**Benchtop station for laying fluid rings on small lens barrels, with a video microscope**

**Who and why**
- Small optics workshops lay rings of ink, oil or glue in the groove round miniature lens barrels by hand. The rings come out uneven and operators' eyes tire.
- They want to load a barrel, press start and watch the needle on a screen.

**What it must do**
- Hold barrels of 5.00 mm (+0/−0.01), lens fitted, up to 20 g, without marking them.
- Turn them at up to 100 rpm. Spindle torque 1 N m, 1.5 N m for a moment, so that larger holders can follow.
- Withdraw the needle at least 20 mm for loading, at 100 mm/s. One ring within 2 s.
- Ring centre within 0.05 mm of the barrel's centre; ring within 0.1 mm of its place along the barrel.
- Needle angle adjustable from 30 to 45 degrees from upright. Settings change about once a shift.

**Safety**
- No unguarded pinch above 75 N.
- No driven needle stroke after a stop or loss of mains.

**Must fit**
- 30 ml Luer-lock syringe barrels, 25.4 mm across, with 50 g of fluid.
- Our zoom lens (46 mm seat) with C-mount camera, and a VESA 75 screen.
- Shop air, 3 to 6 bar. Mains 110 or 230 V, 50 W, camera and screen not counted.

**Limits**
- Bench place 700 x 700 mm, leads and hoses aside.
- 18 kg at most, for one person to carry.
- Indoor bench, wiped with alcohol.

**Business**
- 60 a year, built to order.
- Works cost below 2,000 euro.
- We are a small machine builder with mills, lathes, sheet metal work, welding, grinding and printers. Local firms cast, mould, extrude, plate and coat; catalogue parts come within days.

The designer's answer:

**Turning a barrel that weighs almost nothing**

The forces on the work are tiny, so position rules this machine. Time is easy: one turn at 100 rpm takes 0.6 s, and 25 mm in and out at 100 mm/s takes 0.5 s. That leaves 0.9 s of the 2 s for valves and throttles.

I lay the spindle level. With an upright one, the lens would have to lie down to see the groove: 212 mm of lens and camera plus 133 mm of working distance is 345 mm of bench beside the work. With a level spindle the lens looks straight down and the needle comes from behind at an angle.

A collet could mark the barrel and needs an opening motion. I use vacuum: 0.8 bar on a 4 mm cup gives 0.08 x 12.6 = 1.0 N, against 0.2 N for 20 g. The air is drawn off through the 5 mm bore of the spindle shaft and a rotary elbow at its left end. A motor in line would block that path, so it sits 74 mm behind and drives through a toothed belt, 20 to 40 teeth. The 1.5 N m peak asks 0.75 N m of the motor, ignoring losses; I choose a NEMA 23 stepper with 1.2 N m of holding torque.

Two 6900 bearings stand 33 mm apart in separate milled plates, placed by dowels in the deck. At worst their seats are out of line by 0.03 mm in height and 0.07 mm sideways, which is 8 minutes of arc. The bearings take 10.

The chuck is white acetal, kind to the barrel. Its nest is 5.05 mm, bored last on the chuck's own shaft with the set screw tight, so the fit's play is cut away. I allow 0.02 mm of run-out, or 0.01 off centre. The smallest barrel adds (5.05 − 4.99)/2 = 0.03, making 0.04 mm in all.

**Setting the needle by hand**

Settings change once a shift. Motors, drivers and switches on three axes would spend the cost aim on something a dial does well. Each slide has a Tr8 x 1.5 screw and a dial with 30 ticks of 0.05 mm. The thread climbs at about 4 degrees, so it holds when released.

All three slides share carriage, dial and cross-section, and all but one end plate are the same. The bases come to 482 mm per station, 29 m a year, too little to pay for an extrusion die. I mill them from 6061.

The cross slide stands at the rear and the feed lies upside down on it, carriage to carriage. Were the feed upright with the lift standing on it, the lift's carriage could not come below 274 mm over the bench, while the syringe's pivot must sit at 244 for a 45 degree needle. Upside down, the feed's moving front end plate is a ready upright face, and the lift hangs on it.

Play matters here. The cross slide's rods are 270 mm behind the work and its bushes span about 50 mm, so 0.005 mm of play becomes 0.005 x 270/50 = 0.03 mm at the needle. Fixed bores could not promise 0.005, so each polymer bush sits in a slit bore that a screw closes. Ball slides would be tighter, but three of them work against the price.

**A stroke that may touch a finger**

The needle stroke repeats all day, so air drives it. A 16 mm cylinder with a 6 mm through rod has 173 mm² of piston. If its regulator failed, it would push 104 N at the line's 6 bar, over the 75 N limit. I take a 12 mm cylinder: 85 mm² x 0.6 = 51 N even then. Behind its own sealed 3 bar regulator it pushes 25 N.

Hanging the syringe on the rod would leave it free to turn. A 9 mm profile rail guides it instead. A blocked needle, 80 mm from the cylinder's axis, puts at most 51 x 0.08 = 4.1 N m on the rail's carriage, which is rated at 18.6. The rod floats 0.75 mm each way in its bracket, so rail and cylinder do not fight.

A stop nut sets the stroke at 25 mm. A pin and lug end it at 25.5 if the nut is backed off, because the rail would start to leave its carriage just beyond.

The stroke valve is a 5/3 type with exhaust centre. Stop or loss of mains drops both coils, shuts the supply and empties both sides of the cylinder.

**Seeing the drop**

A lens on the syringe head would shake with every stroke. It gets its own post, 25 mm steel, 317 mm high. A 10 N push at the top bends it 0.03 mm; a 16 mm post would give 0.16. Focus runs on a dovetail with rack and pinion over 50 mm, held by disc springs. The screen swings on the same post, which saves a stand on the bench.

**Box, deck and leads**

A moulded or cast housing with a 6,000 euro tool would add 100 euro to each of the first year's 60 stations. Folded 1.2 mm steel needs no tool. The deck is 6 mm aluminium, laser-cut, with its dowel holes reamed in one set-up. Most plates and blocks are milled aluminium, which keeps the mass down; anodising and powder coat stand up to wiping.

One 24 V supply feeds 0.2 A to the controller, 0.9 to the motor driver and 0.5 to four valve coils: 1.6 A, 38 W. Mains and air enter at the rear. Syringe and cylinder hoses leave there too, with loops for the slides' travel; the chuck's hose rises through the deck. The camera's video lead is tied to the screen's arm.

**Putting it together**

Box and panels are welded, fitted with press nuts and coated, then set on the legs, filled and wired. The spindle unit is built on the bench, with its belt cover, and screwed to the deck, its right-hand plate last, while the shaft is turned by hand. Base plate and post follow, and the deck closes the box. Then come cross slide, column, syringe head and microscope. For service, four screws, the chuck's hose and the plugs and hoses at the rear free the deck. Its 600 mm earth lead lets it lie beside the box.

**Held against the brief**

- Work of 5 mm and 20 g: met on paper at 0.8 bar only if its centre of mass lies within 12 mm of the seat (1.0 N x 2.5 mm against 0.2 N). A plain 5 mm barrel of 20 g is 130 mm long even in solid steel, with its centre at 65: missed for that shape. The buyer must say where the heaviest barrel's mass lies; beyond 12 mm it needs a deeper nest or a second support. Marks: to be tested. With only 3 bar of air the ejector may pull less; to be tested.
- 100 rpm: met, with the motor at 200 and a rotary elbow rated at 500. 1 and 1.5 N m: to be tested at speed, with belt and set screws. The acetal chuck's small screw is not meant to pass that torque; larger holders need a better grip.
- Withdrawal: met, 25 mm. Speed and the 2 s ring: 1.1 s of motion, to be tested with the 12 mm cylinder and its throttles set.
- Ring centre: 0.04 mm at the nest. At the groove it also depends on how square the barrel's end sits; to be tested.
- Place along the barrel: to be tested. Three slides at about 0.03 mm could add up to 0.09, which leaves almost nothing of the 0.1.
- Needle angle: met. At 30 degrees the pivot moves 22 mm forward and 35 up; 53 and 116 are there.
- Pinch: met. The needle slide keeps to 25 N of air force and about 4 N of its own weight, and to 51 + 4 = 55 N if the stroke regulator fails. At the motor's full torque the belt pulls 1.2/0.0095 = 126 N, so a cover of 1.2 mm steel closes it in between its plates, down to the deck. The motor plate is the cover's left wall and is square for that: rounded about its bearing, it would leave a 13 mm hole beside the spindle's pulley, whose rim pulls 2 x 1.2/0.0215 = 112 N.
- Needle prick: missed. The bare needle can still prick, so it needs a clear flap in front, with a switch that cuts the advance coil while open; the risk assessment must settle how far the flap reaches.
- Stop: met for new strokes, as none is driven. Not yet met for one under way: it may run on, still driven, while the cylinder empties through its throttles; how far must be measured, and quick exhausts added if it matters. The slide is then free and may sink under its own weight. Holding it still is missed. A soft spring must carry the weight and no more, or it would itself drive a stroke after a stop. Along the slide the weight pulls 4 x cos 30 = 3.5 N with a full barrel at 30 degrees, but (4 − 0.5) x cos 45 = 2.5 N with an empty one at 45. The spring's force between these has to be worked out; whether friction makes up the difference and holds the slide still is to be tested.
- Syringe, lens, camera and screen: met, with a 25.6 mm ring for the 25.4 mm barrel, a 46 mm bore for the lens, its C-mount for the camera and screen holes 75 mm apart.
- Air: 3 to 6 bar accepted, with the ejector's test above. Power: 38 W before the supply's losses, which keeps to 50 W if the supply is at least 38.4/50 = 77% efficient; its data sheet must show that. Mains: supply and adapters must be ordered for both 110 and 230 V, as their input range isn't fixed yet.
- Bench place: about 540 x 620 mm with the feed fully back. Missed by about 1 mm when the screen is also swung fully forward, 378 behind the box's centre plus 323 ahead of it, and by more if the screen is then tilted far over. A stop must end the forward swing sooner, at an angle to be worked out with the screen tilted. All that sits on the post can turn, so the stop also needs a fixed face to bear on at every height of the screen.
- Mass: met by estimate, 14 kg, perhaps 16 once weighed.
- Alcohol: made surfaces suit it; bought plastics to be tested.
- Cost: not costed; parts and hours must be priced against the 2,000 euro before release. Hand slides, shared slide pieces and the absence of tooling serve it.

Other trade-offs: with the rear feet under the box, about 40 N pressed down on the feed's dial would lift the front ones. Two aluminium legs, 20 x 10 mm, carry the rear feet back to below that dial, which takes no more bench. The tilt clamp must hold 51 x 0.054 = 2.8 N m in a blocked stroke at 6 bar, to be tested. Chuck and shaft are a pair, so a spare chuck must be bored on its shaft.

I have yet to draw the flap, the spring and the screen's stop into the model that follows. All three must be in before I release it.

design.py (build123d, millimetres) builds the pieces and their assembly, and ends with product, the parts list, where each made piece names the folder of its shop programs. Its other words: bodies: what moves as one, the first standing still; joins: how the copies of a body hold; joints: a tree, each at 0 in the pose drawn; after: joints that move first; holds_by: the pair that keeps a setting, or hand, or load; flexible: thin and springy; stops: copies that meet at the end of a range; couples: gears, screws, belts and cables; cables: drawn only; order: each copy with the way it comes from, and how far; show: about six seconds of the product at work; comes_out: pulls right out; beside: lies by the product; in_place: wound, tied or threaded where it sits; yearly: how many are made in a year; spec: the ratings, loads, sizes and flows of such a product; turn: leaves its place by turning; drives: what moves each axis; tools: tool points with their payload; unit: two parts of one bought reducer or screw; tolerances: datums, sizes and fits that matter, by piece. Part 1 of 5:

FILE: design.py
"""Benchtop circular dispensing station: vacuum spindle, three hand slides, air-driven syringe head and video microscope."""
import math

from build123d import *


# ---------------------------------------------------------------- sizes
TAP_DRILL = {3: 2.5, 4: 3.3, 5: 4.2, 6: 5.0, 8: 6.8}
PITCH = {3: 0.5, 4: 0.7, 5: 0.8, 6: 1.0, 8: 1.25}
CLEAR = {3: 3.4, 4: 4.5, 5: 5.5, 6: 6.6, 8: 9.0}
HEAD_ROOM = {3: 6.5, 4: 8.0, 5: 9.5}  # counterbores for ISO 4762
SINK = 2.24  # head of ISO 10642, in diameters
LEAD = 0.4  # lead-in of bores and shaft ends
GRIP = 0.04  # by which a plug is tight in its socket

# Box and deck
FOOT_H, FOOT_AT = 20, 110
LEG_W, LEG_T, LEG_Y, LEG_FEET_Y, FOOT_WEB = 20, 10, (-146, 370), (-136, 360), 3  # the rear feet stand below the feed's dial; under the box, 40 N on it would lift the front ones
BOX_W, BOX_H, SHEET, BEND_R, FLANGE = 298, 100, 1.2, 1.2, 16
FLANGE_GAP, RELIEF = 0.2, 1.2  # a panel's flange lies between the sides' flanges; its bend ends in reliefs
DECK_W, DECK_T, DECK_R, DECK_CHAMFER = 300, 6, 3, 1
DECK_SCREW_AT, DECK_SCREW_REAR = 140, 136  # clear of the flange's bend; at the rear, screw and driver pass the cross slide
WALL = BOX_W / 2
FLOOR_Z = FOOT_H + SHEET
ROUND, PANEL_FLANGE = BEND_R + SHEET, WALL - FLANGE - FLANGE_GAP
DECK_Z = FOOT_H + BOX_H + DECK_T
CLINCH_HOLE = {3: 4.2, 4: 5.4, 5: 6.4}
CONTROLLER_AT, CONTROLLER_FACE, CONTROLLER_CUT = (-41, 69), (172, 94), (162, 84)  # x, z
GAUGE_AT, GAUGE_HOLE = (82, 90), 41
REGULATOR_AT, REGULATOR_HOLE = (82, 42), 33.4
START_AT, STOP_AT, BUTTON_HOLE = (128, 99), (128, 64), 16.2
VENTURI_AT, VENTURI_HOLE = (128, 38), 12.2
VENT_W, LONG_VENT, LONG_VENTS, LONG_VENT_PITCH, LONG_VENT_Y, VENT_Z = 3, 52, 9, 9, -8, 66
SHORT_VENT, SHORT_VENT_PITCH, SHORT_VENT_Y, SHORT_VENT_FIELD = 10, (10, 16), -90, 33
INLET_AT, INLET_CUT, INLET_SCREW = (-95, 75), (27.5, 47.5), 20  # IEC C14 with switch and a fuse 5 x 20, T 1.6 A
SOCKET_AT, SOCKET_HOLE = (-40, 75), 16.2  # GX16 motor socket
EARTH_STUDS, DECK_EARTH_AT, TAG_T, TAG_L = [(-130, 50), (-10, 58)], (-45, 80), 0.8, 11  # for the inlet; for supply and deck; under the base plate
BULKHEAD_AT, BULKHEAD_HOLE = [(80, 100), (105, 100), (130, 100)], 12.2  # syringe, advance, return
AIR_INLET_AT, AIR_INLET_HOLE = (100, 36), 14.2
SUPPLY_AT, SUPPLY_HOLES, SUPPLY_THREAD, SUPPLY_WASHER = (-90, 55), (74, 62), 2, 1  # x, y on the floor; a screw may enter it 2 deep
DRIVER_AT, DRIVER_HOLES = (-70, -45), 112
BOARD_AT, BOARD, BOARD_HOLES, BOARD_T, STANDOFF = (15, 62), (70, 100), (60, 90), 1.6, 8
MANIFOLD_AT, MANIFOLD_HOLES, MANIFOLD_H, STATION_X = (100, 20), 52, 22, 10
SANDWICH_H, VALVE_H, STATION_SCREWS = 12, 27, [(-5.5, -19), (5.5, 19)]  # the stroke valve stands on its regulator, and two screws go through both
VALVE_ELBOWS, OUTLET_H, OUTLET_L = [(9.5, 115), (-9.5, 45)], 7, 18  # advance and return: where each stands and which way it points
VALVE_AT, VALVE_HOLES = (62, -45), 30
EJECTOR_AT, EJECTOR_HOLES = (30, -15), 36
PLUGS = {"supply": (-24, 30), "driver": (-24, -30), "controller": (1, -40), "advance coil": (27, 20), "return coil": (27, 7), "vacuum valve": (27, -6),
         "dispense valve": (27, -19), "start": (27, -32), "stop": (-25, -12)}  # on the interface board

# Spindle
SPINDLE_Y, SPINDLE_H = -96, 50
PLATE_T, PLATE_R, PLATE_FOOT, PLATE_KNEE = 8, 22, 30, 20
MOTOR_PLATE_X, BEARING_PLATE_X = -76, -48  # their inner faces
MOTOR_PLATE_BACK, MOTOR_PLATE_H = 104, 74
MOTOR_PLATE_SCREWS, MOTOR_PLATE_DOWELS = (-20, 92), (-8, 78)  # from the spindle's axis
BEARING_PLATE_SCREWS, BEARING_PLATE_DOWELS = (-14, 14), (-24, 24)
DOWEL_D, DOWEL_L, DOWEL_PRESS, DOWEL_SLIP, DOWEL_SLOT = 3, 12, 2.98, 3.02, 5  # two are tight in one piece; the other piece has a hole for one and a slot for the other
DOWEL_DEEP = DOWEL_L - DECK_T + 0.5
FOOT_LEAD = 0.8  # with the dowel's end it catches 1.1; the preload washer spreads the loose plates by 0.86
SEAT_POSITION = 0.02  # of each bearing seat to its plate's foot and dowel, and of the dowels in the deck
BEARING_D, BEARING_W, BEARING_LIP, WAVE_H = 22, 6, 15, 1.2  # 6900
MOTOR_POCKET = 6.2
COVER_TOP, COVER_W, COVER_GAP, COVER_ROOM, COVER_SCREWS = 26, 29, 0.4, 1, (-17, 7)  # the belt's cover, from the spindle's axis and the motor plate's inner face
BELT_PITCH, BELT_TEETH, BELT_W, SPINDLE_TEETH, MOTOR_TEETH = 3, 80, 9, 40, 20  # HTD 3M
BELT_BACK, BELT_LAND = 0.8, 0.38
BELT_TOOTH = [(0.35, 1.15), (0.65, 0.94), (0.88, 0.55), (1.1, 0)]
PULLEY_FACE, PULLEY_FLANGE, PULLEY_END_X = 10.3, 1.2, -50
SPINDLE_HUB, MOTOR_HUB = (30, 10.3), (18, 7)
MOTOR_S, MOTOR_L, MOTOR_HOLES, MOTOR_PILOT, MOTOR_FLANGE, MOTOR_DROP, MOTOR_SLOT = 56.4, 56, 47.14, 38.1, 5, 5, 3  # NEMA 23
R_SPINDLE, R_MOTOR = (n * BELT_PITCH / (2 * math.pi) for n in (SPINDLE_TEETH, MOTOR_TEETH))
BELT_RUNS = BELT_TEETH * BELT_PITCH - math.pi * (R_SPINDLE + R_MOTOR)
CENTRES = (BELT_RUNS + math.sqrt(BELT_RUNS ** 2 - 8 * (R_SPINDLE - R_MOTOR) ** 2)) / 4
MOTOR_BACK = math.sqrt(CENTRES ** 2 - MOTOR_DROP ** 2)
SHAFT_X, SHAFT_D, SHAFT_L, SHAFT_BORE, SHAFT_COLLAR, SHAFT_FLAT = -86, 10, 66, 5, (12.5, 44, 52), 0.5
SHAFT_SLIP, SHAFT_PRESS, SHAFT_RELIEF = 9.99, 10.01, (9.6, 1.5)  # ground; only the bearing next to the collar is tight
SEAL, SEAL_GAP = (6.5, 1.5), 1.2  # O-ring on the end of the shaft
SHAFT_FLATS = [(1, (15, 21)), (-1, (53.5, 58.5))]  # side and span, under the set screws of pulley and chuck
SPACER_D, SPACER_L = 13, 2
CHUCK_D, CHUCK_L, CHUCK_NOSE, CHUCK_SCREW, CHUCK_LEAD = 25, 20, (8, 3), 4, 0.8
CHUCK_NEST, CHUCK_CONE = (5.05, 2), (0.5, 30)  # centres a lens barrel of 5; the width and angle of its lead-in
CHUCK_CUP, CHUCK_AIR = (4, 3.5), 2  # 0.8 bar on the cup holds 1 N, and 2.5 N mm about the nest's rim
CHUCK_BORE_L = SHAFT_L - SHAFT_COLLAR[2] + SEAL_GAP
HOSE_X, HOSE_HOLE, ELBOW_THREAD = -100, 7, 8

# Hand slides: x along the travel, toward the dial; z up from the back of the base
BASE_PLATE, BASE_PLATE_Y = (108, 193, 12), 13
BASE_PLATE_RELIEF, BASE_PLATE_RELIEF_Y = (96, 56, 8), 66  # in its underside
BASE_PLATE_TOP_SCREWS, BASE_PLATE_LOW_SCREWS, BASE_PLATE_SCREW_X = 102, 30, 24
BASE_PLATE_DOWELS, CROSS_DOWEL_X, LIFT_DOWEL_Y = (24, 128), 22, 12
SLIDE_X, CROSS_Y, LIFT_TABLE_Z = -78, 174, 244
SLIDE_W, BASE_H, CHANNEL = 64, 20, (35, 14)
BACK_GROOVE, BACK_GROOVE_Y, SIDE_GROOVE = (5, 4), 20, (4, 3)
CROSS_L, FEED_L, LIFT_L, LIFT_FOOT_Z = 102, 180, 200, 186
END_T, END_H, END_CHAMFER, END_SCREW, END_THREAD = 12, 48, 3, (23, 10), 11
END_TONGUE, TONGUE_PLAY, TONGUE_LEAD, END_CLEAR = (2, 10), 0.05, 0.5, 0.3  # the tongue seats in the base's channel, and the plate stands clear of what is under the base
AXIS_H, ROD_D, ROD_Y, ROD_IN, ROD_SEAT, ROD_POSITION = 35, 8, 21, 8, 8.01, 0.02  # the rods slip into both end plates
ROD_DEEP, ROD_FLOAT = ROD_IN + 0.5, 0.6  # one seat of each plate is a slot, in which the rod takes the carriage's pitch before a set screw holds it
SMALL_BEARING_D, SMALL_BEARING_W, SMALL_BEARING_LIP = 16, 5, 13  # 688 at the dial, 625 at the tail
SMALL_BEARING_SEAT = SMALL_BEARING_D - 0.01  # N7
SCREW_D, SCREW_LEAD, SCREW_OUT = 8, 1.5, 22  # Tr8 x 1.5
TAIL_D, TAIL_NOSE, TAIL_BORE = 5, 7.5, 5.03  # the nut, 6.5 inside, goes on over this journal
CARRIAGE_L, CARRIAGE_W, CARRIAGE_H, CARRIAGE_SCREWS = 48, 60, 28, (25, 46)
COLLAR_ROOM, STACK_SCREWS = (19, 6), (24, 23)  # the collars run into the carriage's ends; screws through it hold it on the cross plate
KEYWAY, KEY = (16, 1.5), (40, 15.9, 1.2)  # a groove along the carriage, and the tongue of the plate on it
JAW_SLIT, JAW_SCREWS, JAW_SCREW_Z, JAW_HEAD = 1, 38, -9.5, 3.2  # each bush lies in a slit bore, which a screw closes until the play is gone
BUSH_D, BUSH_L, BUSH_FLANGE, BUSH_PLAY = 10, 10, (15, 1), 0.005  # as set
NUT_D, NUT_L, NUT_GROOVE = 14, 24, (12.6, 4.2)
COLLAR_D, COLLAR_L, COLLAR_NOSE, COLLAR_BORE = 18, 8, (10.4, 0.5), 8.03
DIAL_D, DIAL_L, DIAL_SCALE, DIAL_GAP, DIAL_BORE_L, DIAL_SCREW_AT, TICKS = 30, 37, (27.5, 12), 0.5, 23, 16, 30
TICK_D, TICK_DEEP, TICK_L = 1, 0.25, (2.5, 4)
INDEX_Z, INDEX_LINE = END_H + TICK_D / 2 - TICK_DEEP, (12, 20)
TABLE, TABLE_R = (80, 60, 5), 3
TABLE_HOLES = [(x, y) for x in (-34, 34) for y in (-20, 0, 20)] + [(x, y) for x in (-23, 23) for y in (-13, 13)]
CROSS_PLATE = (60, 60, 10)
MOUNT_Y, CROSS_MOUNT_X, FEED_MOUNT_Z, ACCESS_D = 10.5, 36, (25, 43), 8
FEED_CARRIAGE_X, FEED_TRAVEL = -57, 60
CARRIAGE_TOP = AXIS_H + CARRIAGE_H / 2
CARRIAGE_CORE = CARRIAGE_L - 2 * COLLAR_ROOM[1]
CROSS_Z = DECK_Z + BASE_PLATE[2]
FEED_Z = CROSS_Z + 2 * CARRIAGE_TOP + CROSS_PLATE[2]
LIFT_Y = CROSS_Y - FEED_CARRIAGE_X - FEED_L / 2 - END_T
LIFT_CARRIAGE_X = LIFT_TABLE_Z - LIFT_FOOT_Z - LIFT_L / 2

# Syringe head: y along the syringe from the spindle's axis, z from the syringe's axis to the front
NEEDLE_X, TILT, STROKE = -9.5, 45, 25
CLAMP_OFF, CLAMP_W, CLAMP_AXIS, CLAMP_H, CLAMP_BODY, CLAMP_FOOT, CLAMP_SCREWS, CLAMP_SLIT, CLAMP_SCREW_H = 23, 16, 27, 45, 24, (50, 7.5), 40, 1.5, 40
PIVOT_S, PIVOT_N, PIVOT_D, PIVOT_COLLAR, PIVOT_SPIGOT, PIVOT_PLAY, PIVOT_FLAT = 150, -54, 16, 20, 12, 0.03, 0.5
BLOCK_W, BLOCK_FACE, BLOCK_TOP, BLOCK_TONGUE, BLOCK_LUG, BLOCK_R = 24, 12, 14, (-38.5, 2.5), (-10, -2, -38), 3.5  # from the pivot
BLOCK_CHEEK, BLOCK_ROUND = (28, -25), 10  # the block's rear reaches so far to the right, and so far down the lug
GUIDE_EDGE = 2  # a shoulder that sets the carriage parallel to the cylinder
CYLINDER_N, CYLINDER_L, CYLINDER_D, CYLINDER_CAP, CYLINDER_FLATS = -80, 110, 13.3, (20, 20), (18, 13)  # ISO 6432, size 12, with a through rod
CYLINDER_NOSE, CYLINDER_NUT, ROD_THREAD = (16, 17), (22, 6), (22, 38)  # ISO 6432: nose M16 x 1.5; rod M6, from the mounting face
STOP_NUT, ROD_TAIL = (10, 46, 51), 349  # where its buffer, its sleeve and its lock nut end
COUPLER_SPIGOT, COUPLER_HEX, COUPLER_FLOAT, COUPLER_PLAY, COUPLER_WASHER = 9, (13, 10), 0.75, 0.1, (18, 1.6)  # the rod floats in its bracket, so that the rail alone guides
RAIL_L, RAIL_W, RAIL_H, RAIL_HOLES, GUIDE_H, GUIDE, GUIDE_HOLES = 66, 9, 6.5, 20, 10, (20, 39.9), (15, 16)  # miniature rail 9; the long carriage bears 18.6 N m, a blocked stroke at 6 bar gives 4.1
RAIL_THREAD = 4  # as rails of size 9 are tapped from below
STOP_PIN, STOP_PIN_PRESS, STOP_PIN_S, STOP_LUG, OVERRUN = (4, 12), 3.98, 152, (6, 9), 0.5  # pin and lug keep the rail in its carriage when the stop nut is backed off
SLIDE_PLATE, SLIDE_PLATE_S, ROW_X, ROW_HOLES, ROW_PITCH, ROW_DEEP = (46, 82, 7), 122, 18.5, 8, 10, 3.5
BRACKET_S, BRACKET_T, BRACKET_H, BRACKET_SIDE_HOLE, BRACKET_SIDE_THREAD = 107, 8, 57, 22, 6
BRACKET_NOTCH, BRACKET_NOTCH_R = (22, 13), 3  # rail and carriage pass through it
BACK_W, BACK_T, BACK_S, BACK_SCREWS, END_SCREW_X = 30, 7, (67, 126), (92, 108), 7
NOSE_W, NOSE_T, NOSE_N, NOSE_CHAMFER, LUER_D = 24, 9, (-27, 10), 4, 9.5
RING_W, RING_T, RING_TOP, RING_CHAMFER = 32, 8, 16, 8
BARREL_D, BARREL_BORE, BARREL_S, BARREL_FLANGE = 25.4, 22.6, 182, (44, 30, 2)  # 30 ml barrel with Luer lock
NEEDLE_TIP, NEEDLE_HUB, ADAPTER_TOP = 29.5, 42, 202
SLIDE_PLATE_N = PIVOT_N + BLOCK_FACE + GUIDE_H
BACK_N = SLIDE_PLATE_N + SLIDE_PLATE[2]
GUIDE_S = BRACKET_S + BRACKET_T / 2 + 12
RAIL_S = GUIDE_S + STROKE / 2
STOP_PIN_X, STOP_LUG_S = -(GUIDE[0] + STOP_LUG[0]) / 2, STOP_PIN_S - STOP_PIN[0] / 2 - STROKE - OVERRUN
CYLINDER_S = PIVOT_S + BLOCK_LUG[1]
COUPLER_S, COUPLER_NECK = BRACKET_S - BRACKET_T / 2, BRACKET_T + COUPLER_PLAY
COUPLER_L = COUPLER_NECK + COUPLER_HEX[1]
CLAMP_X = SLIDE_X + CLAMP_OFF
PIVOT_Y = LIFT_Y - CARRIAGE_TOP - TABLE[2] - CLAMP_AXIS
PIVOT_COLLAR_L = NEEDLE_X - BLOCK_W / 2 - CLAMP_X - CLAMP_W / 2

# Microscope: x from the post toward the lens
POST_AT, POST_D, POST_H, POST_BORE, POST_CHAMFER, POST_THREAD, BACKING = (100, -16), 25, 317, 25.1, 1, 23, (60, 4)
POST_SPIGOT = (16, 5)  # in the deck
HEAD_ANGLE, REACH, BODY_Z = 216, 136, 328
POST_COLLAR_D, POST_COLLAR_H = 40, 12
BODY_X, BODY_W, BODY_H, BODY_R, BODY_CLAMP_Z = (-22, 41), 40, 70, 10, 32
DOVETAIL_X, DOVETAIL_W, DOVETAIL_ANGLE, DOVETAIL_RELIEF, DOVETAIL_PLAY = 35.5, 32, 60, 0.3, 0.005  # the gib is set to a film of grease
GIB_X, GIB_T, GIB_ROOM, GIB_SCREWS, GIB_SEAT, GIB_DIMPLE = (35.8, 40.8), 3, 0.2, (10, 35, 60), 13, 3.1  # on the side away from the operator
PINION_X, PINION_Z, MODULE, PINION_TEETH, PINION_W, PINION_SHAFT, PINION_L, PINION_BORE, BACKLASH = 26, 54, 0.5, 20, 9, 7.97, 100, 12, 0.06
PINION_FLAT, PINION_THREAD = (38, 0.5), 10
RACK_W, RACK_H, RACK_L, RACK_Z, RACK_SCREWS, RACK_CHANNEL = 10, 9, 76, 3, (10, 40), (12, 30)
FOCUS_Z, FOCUS_H, FOCUS_STEP, FOCUS_X, FOCUS_POCKET, FOCUS_RANGE = -14, 81, 54, (46, 58), (30, 48), (-5, 45)
FOCUS_STOP, FOCUS_SLOT = (9.5, 28), (3.2, 2.2)
ARM_SCREWS, ARM_THREAD = (61, 73), 7
ARM_ROOT_W, ARM_NECK_W, ARM_NECK_X, ARM_TOP, HOLDER_D, HOLDER_H, LENS_D, ARM_BLEND, ARM_THROAT = 36, 24, 106, 35, 58, 14, 46, 8, 8
PINION_BUSH_BOSS, PINION_BUSH_IN, WASHER_GAP, SHIM = (18, 13.5), 10, 0.65, (14, 0.5)  # a screw under each cap draws its knob in to this gap: the friction holds three times the microscope's weight
BUSH_NOTCHES, BUSH_NOTCH = 4, (3, 9.6, 4)  # diameter, distance from the axis and depth
KNOB_INSERT, KNOB_CAP, KNOB_WASHER = 16.5, (30, 1.5), (12, 1)  # the insert ends 1.15 beyond the shaft, for taking up wear
FOCUS_KNOB, CLAMP_KNOB, SMALL_KNOB = (44, 22), (30, 14), (16, 6.5)
KNOB_STUD, SMALL_KNOB_STUD = 18, 10  # the small knob ends 1.5 short of the rack's way
LENS_FOOT, LENS_TOP, CAMERA = -91, 75, (47, 42, 46)  # from the holder's top
LIGHT_Z, LIGHT_D, LIGHT_SCREWS, LIGHT_SEAT = -97, 92, (115, 235, 355), 20
HOLDER_Z = BODY_Z + FOCUS_Z + FOCUS_STEP + ARM_TOP
PITCH_R = MODULE * PINION_TEETH / 2
RACK_BACK, RACK_SEAT = PINION_X + PITCH_R - MODULE + RACK_H, RACK_W + 0.1
FOCUS_SLOT_Z, FOCUS_SLOT_L = FOCUS_Z + FOCUS_STOP[1] + sum(FOCUS_RANGE) / 2, FOCUS_RANGE[1] - FOCUS_RANGE[0] + 3

# Monitor: x along its arm
MONITOR_ANGLE, MONITOR_TILT, MONITOR_X, MONITOR_DROP, MONITOR = -34, 5, 209, 19, (243, 161, 22)
SCREEN, SCREEN_RISE = (211, 133), 5
POST_BLOCK_X, POST_BLOCK_W, POST_BLOCK_H, POST_BLOCK_SCREW = (-19, 30), 36, 24, 23
POST_RELIEF = (24, 1.5)  # diameter and offset: the knob wedges the post between two lands 130 degrees apart, which hold 1.9 N m, or 6 N on the far key
MONITOR_ARM_D, MONITOR_ARM_L, MONITOR_SPIGOT = 24, 196, (14, 13)
MONITOR_ARM_BORE = (14, 105)  # lightens its free end
TILT_BORE, TILT_PLAY, ARM_GROOVE = 22, 0.08, (19, 6.2)  # the tilt knob's stud runs in the groove
TILT_CLAMP, TILT_CLAMP_FRONT, TILT_CLAMP_SCREWS = (30, 37, 44), 16, 34
VESA, VESA_PLATE, VESA_T, VESA_R = 75, 90, 4, 6  # VESA 75

# What lies on and beside the machine
PEN_AT, PEN_ANGLE, PEN_D, PEN_L = (156, -92), 139.5, 13, 176
COIL_AT, COIL_R = (388, 384), 92  # of the air hose
STRIP_AT, STRIP_ANGLE, STRIP, STRIP_SEAM, SOCKET_X, SOCKET_PITCH = (289, 134), 128, (230, 68, 30), 14, 25, 52
FORK_AT, FORK_ANGLE, FORK_L, FORK_PORTS = (217, 334, 82), 140, 38, 12  # parts the air between box and pen
UNION_AT, UNION_ANGLE, UNION_L = (276, 84), 35, 32  # in the pen's hose
TIE_D, TIE_W, ARM_TIE_X = 9.2, 2.5, 81
ARM_TIE_OFF = (MONITOR_ARM_D + TIE_D) / 2  # from the arm's axis to the middle of the leads

UP, DOWN = (Align.CENTER, Align.CENTER, Align.MIN), (Align.CENTER, Align.CENTER, Align.MAX)
PX, NX, PY, NY, PZ, NZ = (1, 0, 0), (-1, 0, 0), (0, 1, 0), (0, -1, 0), (0, 0, 1), (0, 0, -1)


# ---------------------------------------------------------------- features
def facing(at, way, x=None):
    """A place whose z points along way."""
    return Location(Plane(origin=at, z_dir=way, x_dir=x or (PY if abs(way[0]) > 0.99 else PX if not way[0] else PZ)))


def on(way, *points):
    """Places on a face that looks along way."""
    return Locations(*[facing(p, way) for p in points])


def grid(w, h, at=(0, 0)):
    return [(at[0] + i * w / 2, at[1] + j * h / 2) for i in (-1, 1) for j in (-1, 1)]


def pair(span, at=0):
    return [at - span / 2, at + span / 2]


def polar(r, angle):
    return r * math.cos(math.radians(angle)), r * math.sin(math.radians(angle))


def half_section(points):
    """Radius and height, for a revolve about z."""
    return Face(Wire.make_polygon([(r, 0, z) for r, z in points]))


def block(x, y, z, mode=Mode.ADD):
    with Locations((sum(x) / 2, sum(y) / 2, sum(z) / 2)):
        Box(abs(x[1] - x[0]), abs(y[1] - y[0]), abs(z[1] - z[0]), mode=mode)


def boss(d, h):
    Cylinder(d / 2, h, align=UP)


def hexagon(af, z0, z1):
    add(Solid.extrude(Face(Wire.make_polygon([(*polar(af / math.sqrt(3), 60 * k), z0) for k in range(6)])), (0, 0, z1 - z0)))


def drill(d, depth, lead=0):
    Cylinder(d / 2, depth, align=DOWN, mode=Mode.SUBTRACT)
    if lead:
        Cone(d / 2, d / 2 + lead, lead, align=DOWN, mode=Mode.SUBTRACT)


def tap(size, depth):
    """A blind thread, with the drilled hole below it."""
    drill(size, depth)
    drill(TAP_DRILL[size], depth + 2 * PITCH[size])


def ream(d, depth, lead=LEAD):
    """A blind reamed hole, with the drilled hole below it."""
    drill(d, depth, lead)
    drill(d - 0.2, depth + 0.8)


def blind_slot(length, width, depth, lead):
    """Along x, with a lead-in."""
    run, side = length - width, [(width / 2, -depth), (width / 2, -lead), (width / 2 + lead, 0)]
    with Locations(*[(x, 0) for x in pair(run)]):
        drill(width, depth, lead)
    section = Face(Wire.make_polygon([(-run / 2, y, z) for y, z in side] + [(-run / 2, -y, z) for y, z in side[::-1]]))
    add(Solid.extrude(section, (run, 0, 0)), mode=Mode.SUBTRACT)


def countersink(size, depth):
    drill(CLEAR[size], depth, (SINK * size - CLEAR[size]) / 2)


def counterbore(size, deep, depth):
    drill(HEAD_ROOM[size], deep)
    drill(CLEAR[size], depth)


def push_in(tube, length=14):
    """The body of a push-in hose fitting."""
    boss(tube + 6, length - 2)
    boss(tube + 4, length)


def thread(male, d, start, end, pitch=None):
    return {"male": male, "d": d, "pitch": pitch or PITCH[d], "from": list(start), "to": list(end)}


# ---------------------------------------------------------------- box and deck
FEET = grid(2 * FOOT_AT, 2 * FOOT_AT)  # where the legs are screwed on
LEG_FEET = [(x, y) for x in pair(2 * FOOT_AT) for y in LEG_FEET_Y]
DECK_SCREWS = [(x, y) for x in pair(2 * DECK_SCREW_AT) for y in (-DECK_SCREW_AT, DECK_SCREW_REAR)]
SUPPLY_SCREWS = grid(*SUPPLY_HOLES, SUPPLY_AT)
BOARD_SCREWS = grid(*BOARD_HOLES, BOARD_AT)
DRIVER_SCREWS = [(x, DRIVER_AT[1]) for x in pair(DRIVER_HOLES, DRIVER_AT[0])]
AIR_SCREWS = [(x, at[1]) for at, span in ((MANIFOLD_AT, MANIFOLD_HOLES), (VALVE_AT, VALVE_HOLES), (EJECTOR_AT, EJECTOR_HOLES)) for x in pair(span, at[0])]
INLET_SCREWS = [(x, INLET_AT[1]) for x in pair(2 * INLET_SCREW, INLET_AT[0])]
FLOOR_HOLES = [*[(p, CLINCH_HOLE[5]) for p in FEET], *[(p, CLEAR[3]) for p in SUPPLY_SCREWS], *[(p, CLINCH_HOLE[3]) for p in BOARD_SCREWS],
               *[(p, CLINCH_HOLE[4]) for p in DRIVER_SCREWS], *[(p, CLEAR[4]) for p in AIR_SCREWS]]
FRONT_HOLES = [(GAUGE_AT, GAUGE_HOLE), (REGULATOR_AT, REGULATOR_HOLE), (START_AT, BUTTON_HOLE), (STOP_AT, BUTTON_HOLE), (VENTURI_AT, VENTURI_HOLE)]
REAR_HOLES = [(SOCKET_AT, SOCKET_HOLE), *[(p, 4) for p in EARTH_STUDS], (AIR_INLET_AT, AIR_INLET_HOLE), *[(p, BULKHEAD_HOLE) for p in BULKHEAD_AT], *[(p, CLEAR[3]) for p in INLET_SCREWS]]
FRONT_PANEL, REAR_PANEL = (-1, FRONT_HOLES, CONTROLLER_AT, CONTROLLER_CUT), (1, REAR_HOLES, INLET_AT, INLET_CUT)
SHORT_VENTS = [(i * SHORT_VENT_PITCH[0], (j + i % 2 / 2) * SHORT_VENT_PITCH[1]) for i in range(-3, 4) for j in range(-2, 3)]
VENTS = [*[((LONG_VENT_Y + (k - LONG_VENTS // 2) * LONG_VENT_PITCH, VENT_Z), LONG_VENT) for k in range(LONG_VENTS)],
         *[((SHORT_VENT_Y + y, VENT_Z + z), SHORT_VENT) for y, z in SHORT_VENTS if math.hypot(y, z) < SHORT_VENT_FIELD - 1]]
SPINDLE_SCREWS = [*[(MOTOR_PLATE_X - PLATE_T / 2, SPINDLE_Y + y) for y in MOTOR_PLATE_SCREWS], *[(BEARING_PLATE_X + PLATE_T / 2, SPINDLE_Y + y) for y in BEARING_PLATE_SCREWS]]
SPINDLE_DOWELS = [*[(MOTOR_PLATE_X - PLATE_T / 2, SPINDLE_Y + y) for y in MOTOR_PLATE_DOWELS], *[(BEARING_PLATE_X + PLATE_T / 2, SPINDLE_Y + y) for y in BEARING_PLATE_DOWELS]]
BASE_TOP_SCREWS = [(x, BASE_PLATE_TOP_SCREWS) for x in pair(2 * BASE_PLATE_SCREW_X, SLIDE_X)]
BASE_LOW_SCREWS = [(x, BASE_PLATE_LOW_SCREWS) for x in pair(2 * BASE_PLATE_SCREW_X, SLIDE_X)]
BASE_DOWELS = [(SLIDE_X, y) for y in BASE_PLATE_DOWELS]


def make_box():  # floor and sides; with the panels welded on all round and ground flush, it is a closed tray
    with BuildPart() as box:
        with BuildSketch(Plane.XZ):
            with Locations((0, BOX_H / 2)):
                RectangleRounded(BOX_W, BOX_H, ROUND)
                RectangleRounded(BOX_W - 2 * SHEET, BOX_H - 2 * SHEET, BEND_R, mode=Mode.SUBTRACT)
            with Locations((0, BOX_H)):
                Rectangle(BOX_W - 2 * FLANGE, BOX_H, mode=Mode.SUBTRACT)
        extrude(amount=WALL - SHEET, both=True)
        for (x, y), d in FLOOR_HOLES:
            with on(PZ, (x, y, SHEET)):
                drill(d, SHEET)
        with on(PZ, *[(x, y, BOX_H) for x, y in DECK_SCREWS]):
            drill(CLINCH_HOLE[4], SHEET)
        with BuildSketch(Plane((WALL - SHEET, 0, -FOOT_H), PY, PX)):
            for p, length in VENTS:
                with Locations(p):
                    SlotOverall(length, VENT_W, rotation=90)
        extrude(amount=SHEET, mode=Mode.SUBTRACT)
    return box.part


def make_panel(side, holes, at, cut):
    """An end wall of the box, flanged under the deck; side is -1 at the front and 1 at the rear."""
    with BuildPart() as panel:
        with BuildSketch(Plane((0, side * WALL, -FOOT_H), PX, NY)):
            with Locations((0, FOOT_H + BOX_H / 2)):
                RectangleRounded(BOX_W, BOX_H, ROUND)
            with Locations(*[(x, FOOT_H + BOX_H) for x in pair(2 * PANEL_FLANGE + RELIEF)]):
                Rectangle(RELIEF, 2 * (ROUND + RELIEF), mode=Mode.SUBTRACT)
            with Locations((0, FOOT_H + BOX_H)):
                Rectangle(2 * PANEL_FLANGE, 2 * ROUND, mode=Mode.SUBTRACT)
            for p, d in holes:
                with Locations(p):
                    Circle(d / 2, mode=Mode.SUBTRACT)
            with Locations(at):
                RectangleRounded(*cut, 1, mode=Mode.SUBTRACT)
        extrude(amount=side * SHEET)
        with BuildSketch(Plane.YZ):
            with Locations((0, BOX_H / 2)):
                RectangleRounded(BOX_W, BOX_H, ROUND)
                RectangleRounded(BOX_W - 2 * SHEET, BOX_H - 2 * SHEET, BEND_R, mode=Mode.SUBTRACT)
            with Locations((side * WALL, BOX_H)):
                Rectangle(2 * FLANGE, 2 * ROUND, mode=Mode.INTERSECT)
        extrude(amount=PANEL_FLANGE, both=True)
    return panel.part


def make_front_panel():
    return make_panel(*FRONT_PANEL)


def make_rear_panel():
    return make_panel(*REAR_PANEL)


def make_deck():
    with BuildPart() as deck:
        with BuildSketch():
            RectangleRounded(DECK_W, DECK_W, DECK_R)
        extrude(amount=-DECK_T)
        chamfer(deck.edges().group_by(Axis.Z)[-1], DECK_CHAMFER)
        with Locations(*DECK_SCREWS):
            countersink(4, DECK_T)
        for d, points in ((CLEAR[4], SPINDLE_SCREWS), (DOWEL_PRESS, SPINDLE_DOWELS + BASE_DOWELS), (5, BASE_TOP_SCREWS), (CLEAR[5], BASE_LOW_SCREWS), (4, [DECK_EARTH_AT])):
            with Locations(*points):
                drill(d, DECK_T)
        for d, p in ((HOSE_HOLE, (HOSE_X, SPINDLE_Y)), (POST_SPIGOT[0], POST_AT)):
            with Locations(p):
                drill(d, DECK_T, LEAD)
    return deck.part


def make_leg():  # y from the box's centre
    with BuildPart() as leg:
        block(pair(LEG_W), LEG_Y, (0, LEG_T))
        fillet(leg.edges().filter_by(Axis.Z), 3)
        with on(PZ, *[(0, y, LEG_T) for y in pair(2 * FOOT_AT)]):
            drill(CLEAR[5], LEG_T)
        with on(PZ, *[(0, y, LEG_T) for y in LEG_FEET_Y]):
            drill(5, LEG_T)  # M5, for the feet
    return leg.part


def make_interface_board():
    with BuildPart() as board:
        with BuildSketch():
            Rectangle(*BOARD)
            with GridLocations(*BOARD_HOLES, 2, 2):
                Circle(1.6, mode=Mode.SUBTRACT)
        extrude(amount=BOARD_T)
    return board.part


# ---------------------------------------------------------------- spindle
def plate_outline():
    """The bearing plate about its bearing."""
    def touch(x, y, side):
        return polar(PLATE_R, math.degrees(math.atan2(y, x) + side * math.acos(PLATE_R / math.hypot(x, y))))
    knee = (-PLATE_FOOT, PLATE_KNEE - SPINDLE_H)
    corner = (PLATE_FOOT, knee[1])
    with BuildSketch() as outline:
        with BuildLine():
            Polyline(touch(*knee, -1), knee, (-PLATE_FOOT, -SPINDLE_H), (corner[0], -SPINDLE_H), corner, touch(*corner, 1))
            ThreePointArc(touch(*corner, 1), polar(PLATE_R, 120), touch(*knee, -1))
        make_face()
    return outline.sketch


def plate_foot(screws, dowels):
    with on(NY, *[(x, -SPINDLE_H, -PLATE_T / 2) for x in screws]):
        tap(4, 9)
    with on(NY, (dowels[0], -SPINDLE_H, -PLATE_T / 2)):
        ream(DOWEL_SLIP, DOWEL_DEEP, FOOT_LEAD)
    with on(NY, (dowels[1], -SPINDLE_H, -PLATE_T / 2)):
        blind_slot(DOWEL_SLOT, DOWEL_SLIP, DOWEL_DEEP, FOOT_LEAD)


def make_motor_plate():  # its inner face is z = 0, x to the rear; square, as it closes the belt cover's left side
    with BuildPart() as plate:
        block((-PLATE_FOOT, MOTOR_PLATE_BACK), (-SPINDLE_H, MOTOR_PLATE_H - SPINDLE_H), (-PLATE_T, 0))
        drill(BEARING_D, MOTOR_POCKET, LEAD)
        drill(BEARING_LIP + 2, PLATE_T)
        with BuildSketch():  # slots, to tension the belt
            with Locations((MOTOR_BACK, -MOTOR_DROP)):
                SlotCenterToCenter(MOTOR_SLOT, MOTOR_PILOT + 0.3)
                with GridLocations(MOTOR_HOLES, MOTOR_HOLES, 2, 2):
                    SlotCenterToCenter(MOTOR_SLOT, CLEAR[4])
        extrude(amount=-PLATE_T, mode=Mode.SUBTRACT)
        plate_foot(MOTOR_PLATE_SCREWS, MOTOR_PLATE_DOWELS)
        with on(PX, *[(MOTOR_PLATE_BACK, y, -PLATE_T / 2) for y in COVER_SCREWS]):
            tap(3, 7.5)
    return plate.part


def make_bearing_plate():  # its inner face is z = 0
    with BuildPart() as plate:
        extrude(plate_outline(), PLATE_T, dir=NZ)
        drill(BEARING_D, BEARING_W, LEAD)
        drill(BEARING_LIP, PLATE_T)
        plate_foot(BEARING_PLATE_SCREWS, BEARING_PLATE_DOWELS)
    return plate.part


def make_belt_cover():  # a bent strip with a side welded on, open toward motor plate and deck
    back, foot = MOTOR_PLATE_BACK + SHEET, COVER_GAP - SPINDLE_H
    neck, heel, knee = PLATE_R + COVER_ROOM, PLATE_FOOT + COVER_ROOM, PLATE_KNEE - SPINDLE_H
    with BuildPart() as cover:
        for inset, start, mode in ((0, COVER_GAP, Mode.ADD), (SHEET, 0, Mode.SUBTRACT)):
            with BuildSketch(Plane.XY.offset(start)):
                with Locations(((back - PLATE_FOOT) / 2, foot)):
                    RectangleRounded(back + PLATE_FOOT - 2 * inset, 2 * (COVER_TOP - foot - inset), ROUND - inset)
            extrude(amount=COVER_W - inset - start, mode=mode)
        block((-2 * PLATE_FOOT, 2 * back), (3 * foot, foot), (-1, 2 * COVER_W), Mode.SUBTRACT)
        with BuildSketch(Plane.XY.offset(COVER_W)):  # the bearing plate stands in this opening
            Circle(neck)
            Polygon((-neck, 0), (-heel, knee), (-heel, -SPINDLE_H), (heel, -SPINDLE_H), (heel, knee), (neck, 0), align=None)
        extrude(amount=-SHEET, mode=Mode.SUBTRACT)
        block((MOTOR_PLATE_BACK, back), pair(40, sum(COVER_SCREWS) / 2), (-PLATE_T, 1))  # a lug behind the motor plate
        with on(PX, *[(back, y, -PLATE_T / 2) for y in COVER_SCREWS]):
            drill(CLEAR[3], SHEET)
    return cover.part


def steps(*lengths, lead=LEAD):
    """Outline of a turned piece from (diameter, from z, to z), with a chamfer at both ends."""
    points = [p for d, z0, z1 in lengths for p in ((d / 2, z0), (d / 2, z1))]
    (r0, z0), (r1, z1) = points[0], points[-1]
    return [(r0 - lead, z0), (r0, z0 + lead), *points[1:-1], (r1, z1 - lead), (r1 - lead, z1)]


def solid_of(outline):
    return half_section([(0, outline[0][1]), *outline, (0, outline[-1][1])])


SHAFT_ROUNDS = [(SHAFT_SLIP, 0, SHAFT_COLLAR[1] - BEARING_W), (SHAFT_PRESS, SHAFT_COLLAR[1] - BEARING_W, SHAFT_COLLAR[1]), (SHAFT_SLIP, SHAFT_COLLAR[2], SHAFT_L)]
SHAFT_RELIEFS = [(SHAFT_COLLAR[1] - SHAFT_RELIEF[1], SHAFT_COLLAR[1]), (SHAFT_COLLAR[2], SHAFT_COLLAR[2] + SHAFT_RELIEF[1])]
SHAFT_OUTLINE = steps(*SHAFT_ROUNDS[:2], SHAFT_COLLAR, SHAFT_ROUNDS[2])
SPACER_OUTLINE = [(SPACER_D / 2, 0), (SPACER_D / 2, SPACER_L)]
CHUCK_OUTLINE = [(CHUCK_D / 2 - 1, 0), (CHUCK_D / 2, 1), (CHUCK_D / 2, CHUCK_L - 1.5), (CHUCK_D / 2 - 1.5, CHUCK_L), (CHUCK_NOSE[0] / 2, CHUCK_L),
                 (CHUCK_NOSE[0] / 2, CHUCK_L + CHUCK_NOSE[1] - LEAD), (CHUCK_NOSE[0] / 2 - LEAD, CHUCK_L + CHUCK_NOSE[1])]


def make_spindle_shaft():
    with BuildPart() as shaft:
        revolve(solid_of(SHAFT_OUTLINE), Axis.Z)
        for span in SHAFT_RELIEFS:  # the grinding wheel runs out in them
            revolve(half_section(grid_profile(SHAFT_RELIEF[0] / 2, SHAFT_D, *span)), Axis.Z, mode=Mode.SUBTRACT)
        with on(NZ, (0, 0, 0)):
            drill(SHAFT_BORE, SHAFT_L)
            drill(6, ELBOW_THREAD)  # M6, for the rotary elbow
        for side, span in SHAFT_FLATS:
            block((side * (SHAFT_D / 2 - SHAFT_FLAT), side * SHAFT_D), pair(SHAFT_D), span, Mode.SUBTRACT)
    return shaft.part


def grid_profile(r0, r1, z0, z1):
    return [(r0, z0), (r1, z0), (r1, z1), (r0, z1)]


def make_spacer():
    with BuildPart() as spacer:
        revolve(solid_of(SPACER_OUTLINE), Axis.Z)
        with on(PZ, (0, 0, SPACER_L)):
            drill(SHAFT_D + 0.1, SPACER_L)
    return spacer.part


def make_chuck():
    with BuildPart() as chuck:
        revolve(solid_of(CHUCK_OUTLINE), Axis.Z)
        with on(NZ, (0, 0, 0)):
            drill(SHAFT_D, CHUCK_BORE_L, CHUCK_LEAD)
            drill(CHUCK_AIR, CHUCK_L + CHUCK_NOSE[1])
        with on(PZ, (0, 0, CHUCK_L + CHUCK_NOSE[1])):
            drill(*CHUCK_NEST)
            Cone(CHUCK_NEST[0] / 2, CHUCK_NEST[0] / 2 + CHUCK_CONE[0], CHUCK_CONE[0] / math.tan(math.radians(CHUCK_CONE[1])), align=DOWN, mode=Mode.SUBTRACT)
            drill(*CHUCK_CUP)
        with on(PX, (CHUCK_D / 2, 0, CHUCK_SCREW)):
            drill(3, CHUCK_D / 2)
    return chuck.part


# ---------------------------------------------------------------- hand slides
CROSS_MOUNTS = grid(2 * CROSS_MOUNT_X, 2 * MOUNT_Y)
CROSS_DOWELS = [(x, 0) for x in pair(2 * CROSS_DOWEL_X)]
FEED_ACCESS = grid(*STACK_SCREWS, (FEED_CARRIAGE_X, 0))
FEED_BACK_X = FEED_Z - LIFT_FOOT_Z - LIFT_L / 2  # the back of the feed's base, along the lift
LIFT_MOUNTS = [(FEED_BACK_X - z, y) for z in FEED_MOUNT_Z for y in pair(2 * MOUNT_Y)]
LIFT_DOWELS = [(FEED_BACK_X - END_SCREW[1], y) for y in pair(2 * LIFT_DOWEL_Y)]
BASE_PLATE_MID = BASE_PLATE_Y + BASE_PLATE[1] / 2
FLOOR_T = BASE_H - CHANNEL[1]


def slot_toward(hole, slot):
    """The second dowel's slot, which points at the first dowel's hole."""
    with BuildSketch() as sketch:
        with Locations(slot):
            SlotOverall(DOWEL_SLOT, DOWEL_SLIP, rotation=90 if hole[0] == slot[0] else 0)
    return sketch.sketch


def make_base_plate():
    dowels = [(0, y - BASE_PLATE_MID) for y in BASE_PLATE_DOWELS]
    with BuildPart() as plate:
        with BuildSketch():
            Rectangle(*BASE_PLATE[:2])
            chamfer(vertices(), 2)
        extrude(amount=BASE_PLATE[2])
        with BuildSketch():
            with Locations((0, BASE_PLATE_RELIEF_Y - BASE_PLATE_MID)):
                RectangleRounded(*BASE_PLATE_RELIEF[:2], 7)
        extrude(amount=BASE_PLATE_RELIEF[2], mode=Mode.SUBTRACT)
        with on(PZ, *[(x - SLIDE_X, y - BASE_PLATE_MID, BASE_PLATE[2]) for x, y in BASE_TOP_SCREWS]):
            counterbore(5, 6, BASE_PLATE[2])
        with on(PZ, *[(x, y + CROSS_Y - BASE_PLATE_MID, BASE_PLATE[2]) for x, y in CROSS_MOUNTS], *[(x - SLIDE_X, y - BASE_PLATE_MID, BASE_PLATE[2]) for x, y in BASE_LOW_SCREWS]):
            drill(5, BASE_PLATE[2])
        with on(PZ, *[(x, y + CROSS_Y - BASE_PLATE_MID, BASE_PLATE[2]) for x, y in CROSS_DOWELS]):
            ream(DOWEL_PRESS, DOWEL_DEEP, 0.3)
        with on(NZ, (*dowels[0], 0)):
            ream(DOWEL_SLIP, DOWEL_DEEP, 0.3)
        extrude(slot_toward(*dowels), DOWEL_DEEP, mode=Mode.SUBTRACT)
    return plate.part


def slide_base(length, holes, d, dowels=None):
    with BuildPart() as base:
        Box(length, SLIDE_W, BASE_H, align=UP)
        block(pair(length), pair(CHANNEL[0]), (FLOOR_T, BASE_H), Mode.SUBTRACT)
        for side in (-1, 1):
            block(pair(length), pair(BACK_GROOVE[0], side * BACK_GROOVE_Y), (0, BACK_GROOVE[1]), Mode.SUBTRACT)
            block(pair(length), pair(2 * SIDE_GROOVE[1], side * SLIDE_W / 2), pair(SIDE_GROOVE[0], BASE_H / 2), Mode.SUBTRACT)
        with on(PZ, *[(x, y, BASE_H) for x, y in holes]):
            drill(d, BASE_H)
        if dowels:
            with on(NZ, (*dowels[0], 0)):
                drill(DOWEL_SLIP, FLOOR_T, 0.3)
            extrude(slot_toward(*dowels), FLOOR_T, mode=Mode.SUBTRACT)
        for way in (PX, NX):
            with on(way, *[(way[0] * length / 2, y, END_SCREW[1]) for y in pair(2 * END_SCREW[0])]):
                tap(5, END_THREAD)
    return base.part


def make_cross_base():
    return slide_base(CROSS_L, CROSS_MOUNTS, CLEAR[5], CROSS_DOWELS)


def make_feed_base():
    return slide_base(FEED_L, FEED_ACCESS, ACCESS_D)


def make_lift_base():
    return slide_base(LIFT_L, LIFT_MOUNTS, CLEAR[5], LIFT_DOWELS)


def make_end_plate():  # its inner face is x = 0
    with BuildPart() as plate:
        block((0, END_T), pair(SLIDE_W), (END_CLEAR, END_H))
        chamfer(plate.edges().filter_by(Axis.X).group_by(Axis.Z)[-1], END_CHAMFER)
        block((-END_TONGUE[0], 0), pair(CHANNEL[0] - 2 * TONGUE_PLAY), (FLOOR_T, FLOOR_T + END_TONGUE[1]))
        chamfer(plate.edges().group_by(Axis.X)[0], TONGUE_LEAD)
        with on(NX, (0, 0, AXIS_H)):
            drill(SMALL_BEARING_SEAT, SMALL_BEARING_W, LEAD)
            drill(SMALL_BEARING_LIP, END_T)
        with on(NX, (0, -ROD_Y, AXIS_H)):
            ream(ROD_SEAT, ROD_DEEP)
        with on(NX, (0, ROD_Y, AXIS_H)):
            blind_slot(ROD_SEAT + ROD_FLOAT, ROD_SEAT, ROD_DEEP, LEAD)
        with on(PZ, *[(ROD_IN / 2, y, END_H) for y in pair(2 * ROD_Y)]):
            drill(3, END_H - AXIS_H)  # for the rods' set screws
        with on(PX, *[(END_T, y, END_SCREW[1]) for y in pair(2 * END_SCREW[0])]):
            counterbore(5, 5.5, END_T)
        with on(PX, (END_T, 0, INDEX_Z)):
            drill(TICK_D, TICK_L[1])  # the line that the dial is read against
        with BuildSketch(Plane.YZ.offset(END_T)):  # a second one for the feed, which lies upside down
            with Locations((0, sum(INDEX_LINE) / 2)):
                SlotCenterToCenter(INDEX_LINE[1] - INDEX_LINE[0], TICK_D, rotation=90)
        extrude(amount=-TICK_DEEP, mode=Mode.SUBTRACT)
    return plate.part


def make_feed_end_plate():  # carries the lift
    with BuildPart() as plate:
        add(make_end_plate())
        with on(PX, *[(END_T, y, z) for z in FEED_MOUNT_Z for y in pair(2 * MOUNT_Y)]):
            drill(5, END_T)
        with on(PX, *[(END_T, y, END_SCREW[1]) for y in pair(2 * LIFT_DOWEL_Y)]):
            ream(DOWEL_PRESS, DOWEL_DEEP, 0.3)
    return plate.part


def make_carriage():
    top, jaw = CARRIAGE_H / 2, CARRIAGE_W / 2 - ROD_Y
    with BuildPart() as carriage:
        Box(CARRIAGE_L, CARRIAGE_W, CARRIAGE_H)
        block(pair(CARRIAGE_L), pair(KEYWAY[0]), (top - KEYWAY[1], top), Mode.SUBTRACT)
        for way in (PX, NX):
            with on(way, (way[0] * CARRIAGE_L / 2, 0, 0)):
                drill(*COLLAR_ROOM)
            with on(way, (way[0] * CARRIAGE_CORE / 2, 0, 0)):
                drill(NUT_D, CARRIAGE_CORE, LEAD)
            with on(way, *[(way[0] * CARRIAGE_L / 2, y, 0) for y in pair(2 * ROD_Y)]):
                drill(BUSH_D, CARRIAGE_L, LEAD)
        for way in (PY, NY):
            block(pair(CARRIAGE_L), pair(JAW_SLIT, way[1] * ROD_Y), (-top, 0), Mode.SUBTRACT)
            with on(way, *[(x, way[1] * CARRIAGE_W / 2, JAW_SCREW_Z) for x in pair(JAW_SCREWS)]):
                counterbore(3, JAW_HEAD, jaw)
                tap(3, jaw + 7.5)
        with on(PZ, *[(x, y, top) for x, y in grid(*CARRIAGE_SCREWS)]):
            tap(3, 6)
        with on(PZ, *[(x, y, top) for x, y in grid(*STACK_SCREWS)]):
            drill(CLEAR[4], CARRIAGE_H)
        with on(PZ, (0, 0, top)):
            drill(4, top)  # for the set screw that holds the lead nut
        with on(PY, (0, CARRIAGE_W / 2, 0)):
            drill(3, jaw)  # for the lock screw
    return carriage.part


def make_lift_table():
    with BuildPart() as table:
        with BuildSketch():
            RectangleRounded(*TABLE[:2], TABLE_R)
        extrude(amount=TABLE[2])
        Box(*KEY, align=DOWN)
        chamfer(table.edges().group_by(Axis.Z)[0], LEAD)
        with on(PZ, *[(x, y, TABLE[2]) for x, y in grid(*CARRIAGE_SCREWS)]):
            countersink(3, TABLE[2])
        with on(PZ, *[(x, y, TABLE[2]) for x, y in TABLE_HOLES], *[(x, -CLAMP_OFF, TABLE[2]) for x in pair(CLAMP_SCREWS)]):
            drill(4, TABLE[2])
    return table.part


def make_cross_plate():  # joins the carriages of cross and feed slide top to top; its two tongues set them square
    with BuildPart() as plate:
        with BuildSketch():
            RectangleRounded(*CROSS_PLATE[:2], TABLE_R)
        extrude(amount=CROSS_PLATE[2])
        Box(*KEY, align=DOWN)
        with Locations(Pos(0, 0, CROSS_PLATE[2]) * Rot(0, 0, 90)):
            Box(*KEY, align=UP)
        levels = plate.edges().group_by(Axis.Z)
        chamfer(levels[0] + levels[-1], LEAD)
        with on(PZ, *[(x, y, CROSS_PLATE[2]) for x, y in grid(*CARRIAGE_SCREWS)]):
            counterbore(3, CROSS_PLATE[2] / 2, CROSS_PLATE[2])
        with on(PZ, *[(y, x, CROSS_PLATE[2]) for x, y in grid(*STACK_SCREWS)]):
            drill(4, CROSS_PLATE[2])
    return plate.part

def collar_outline(nose):
    face = COLLAR_L - COLLAR_NOSE[1]
    return [(COLLAR_D / 2 - LEAD, 0), (COLLAR_D / 2, LEAD), (COLLAR_D / 2, face), (nose / 2, face), (nose / 2, COLLAR_L)]


COLLAR_SCREW_AT = (COLLAR_L - COLLAR_NOSE[1]) / 2
DIAL_OUTLINE = [(DIAL_SCALE[0] / 2, 0), (DIAL_SCALE[0] / 2, DIAL_SCALE[1]), (DIAL_D / 2, DIAL_SCALE[1]), (DIAL_D / 2, DIAL_L - 1.5), (DIAL_D / 2 - 1.5, DIAL_L)]
TICK_R = DIAL_SCALE[0] / 2 + TICK_D / 2 - TICK_DEEP


def screw_collar(bore, nose):
    """Its nose bears on the bearing's inner ring."""
    with BuildPart() as collar:
        revolve(solid_of(collar_outline(nose)), Axis.Z)
        with on(PZ, (0, 0, COLLAR_L)):
            drill(bore, COLLAR_L, 0.3)
        with on(PX, (COLLAR_D / 2, 0, COLLAR_SCREW_AT)):
            drill(4, COLLAR_D / 2)
    return collar.part


def make_collar():  # pushed home against the bearing, it takes up the screw's end play
    return screw_collar(COLLAR_BORE, COLLAR_NOSE[0])


def make_tail_collar():  # seats against the end of the thread
    return screw_collar(TAIL_BORE, TAIL_NOSE)


def make_dial():  # one tick is 0.05 mm
    with BuildPart() as dial:
        revolve(solid_of(DIAL_OUTLINE), Axis.Z)
        with on(NZ, (0, 0, 0)):
            ream(COLLAR_BORE, DIAL_BORE_L)
        with on(PX, (DIAL_D / 2, 0, DIAL_SCREW_AT)):
            drill(4, DIAL_D / 2)
        for count, length in zip((TICKS, TICKS // 2), TICK_L):
            with PolarLocations(TICK_R, count):
                Cylinder(TICK_D / 2, length, align=UP, mode=Mode.SUBTRACT)
    return dial.part


# ---------------------------------------------------------------- syringe head
def make_pivot_clamp():  # stands on z = 0, bored along y
    with BuildPart() as clamp:
        with BuildSketch(Plane.XZ) as side:
            Rectangle(*CLAMP_FOOT, align=(Align.CENTER, Align.MIN))
            Rectangle(CLAMP_BODY, CLAMP_H, align=(Align.CENTER, Align.MIN))
        extrude(amount=CLAMP_W / 2, both=True)
        for way in (PY, NY):
            with on(way, (0, way[1] * CLAMP_W / 2, CLAMP_AXIS)):
                drill(PIVOT_D, CLAMP_W, LEAD)
        block(pair(CLAMP_SLIT), pair(CLAMP_W), (CLAMP_AXIS, CLAMP_H), Mode.SUBTRACT)
        with on(PZ, *[(x, 0, CLAMP_FOOT[1]) for x in pair(CLAMP_SCREWS)]):
            drill(CLEAR[4], CLAMP_FOOT[1])
        with on(PX, (CLAMP_BODY / 2, 0, CLAMP_SCREW_H)):
            counterbore(4, 4.5, CLAMP_BODY / 2)
            drill(4, CLAMP_BODY)
    return clamp.part


PIVOT_OUTLINE = steps((PIVOT_D - PIVOT_PLAY, 0, CLAMP_W), (PIVOT_COLLAR, CLAMP_W, CLAMP_W + PIVOT_COLLAR_L), (PIVOT_SPIGOT - PIVOT_PLAY, CLAMP_W + PIVOT_COLLAR_L, CLAMP_W + PIVOT_COLLAR_L + BLOCK_W))
PIVOT_FLAT_SPAN = pair(8, CLAMP_W + PIVOT_COLLAR_L + BLOCK_W / 2)


def make_pivot():
    with BuildPart() as pivot:
        revolve(solid_of(PIVOT_OUTLINE), Axis.Z)
        block((PIVOT_SPIGOT / 2 - PIVOT_FLAT, PIVOT_SPIGOT), pair(PIVOT_SPIGOT), PIVOT_FLAT_SPAN, Mode.SUBTRACT)
    return pivot.part
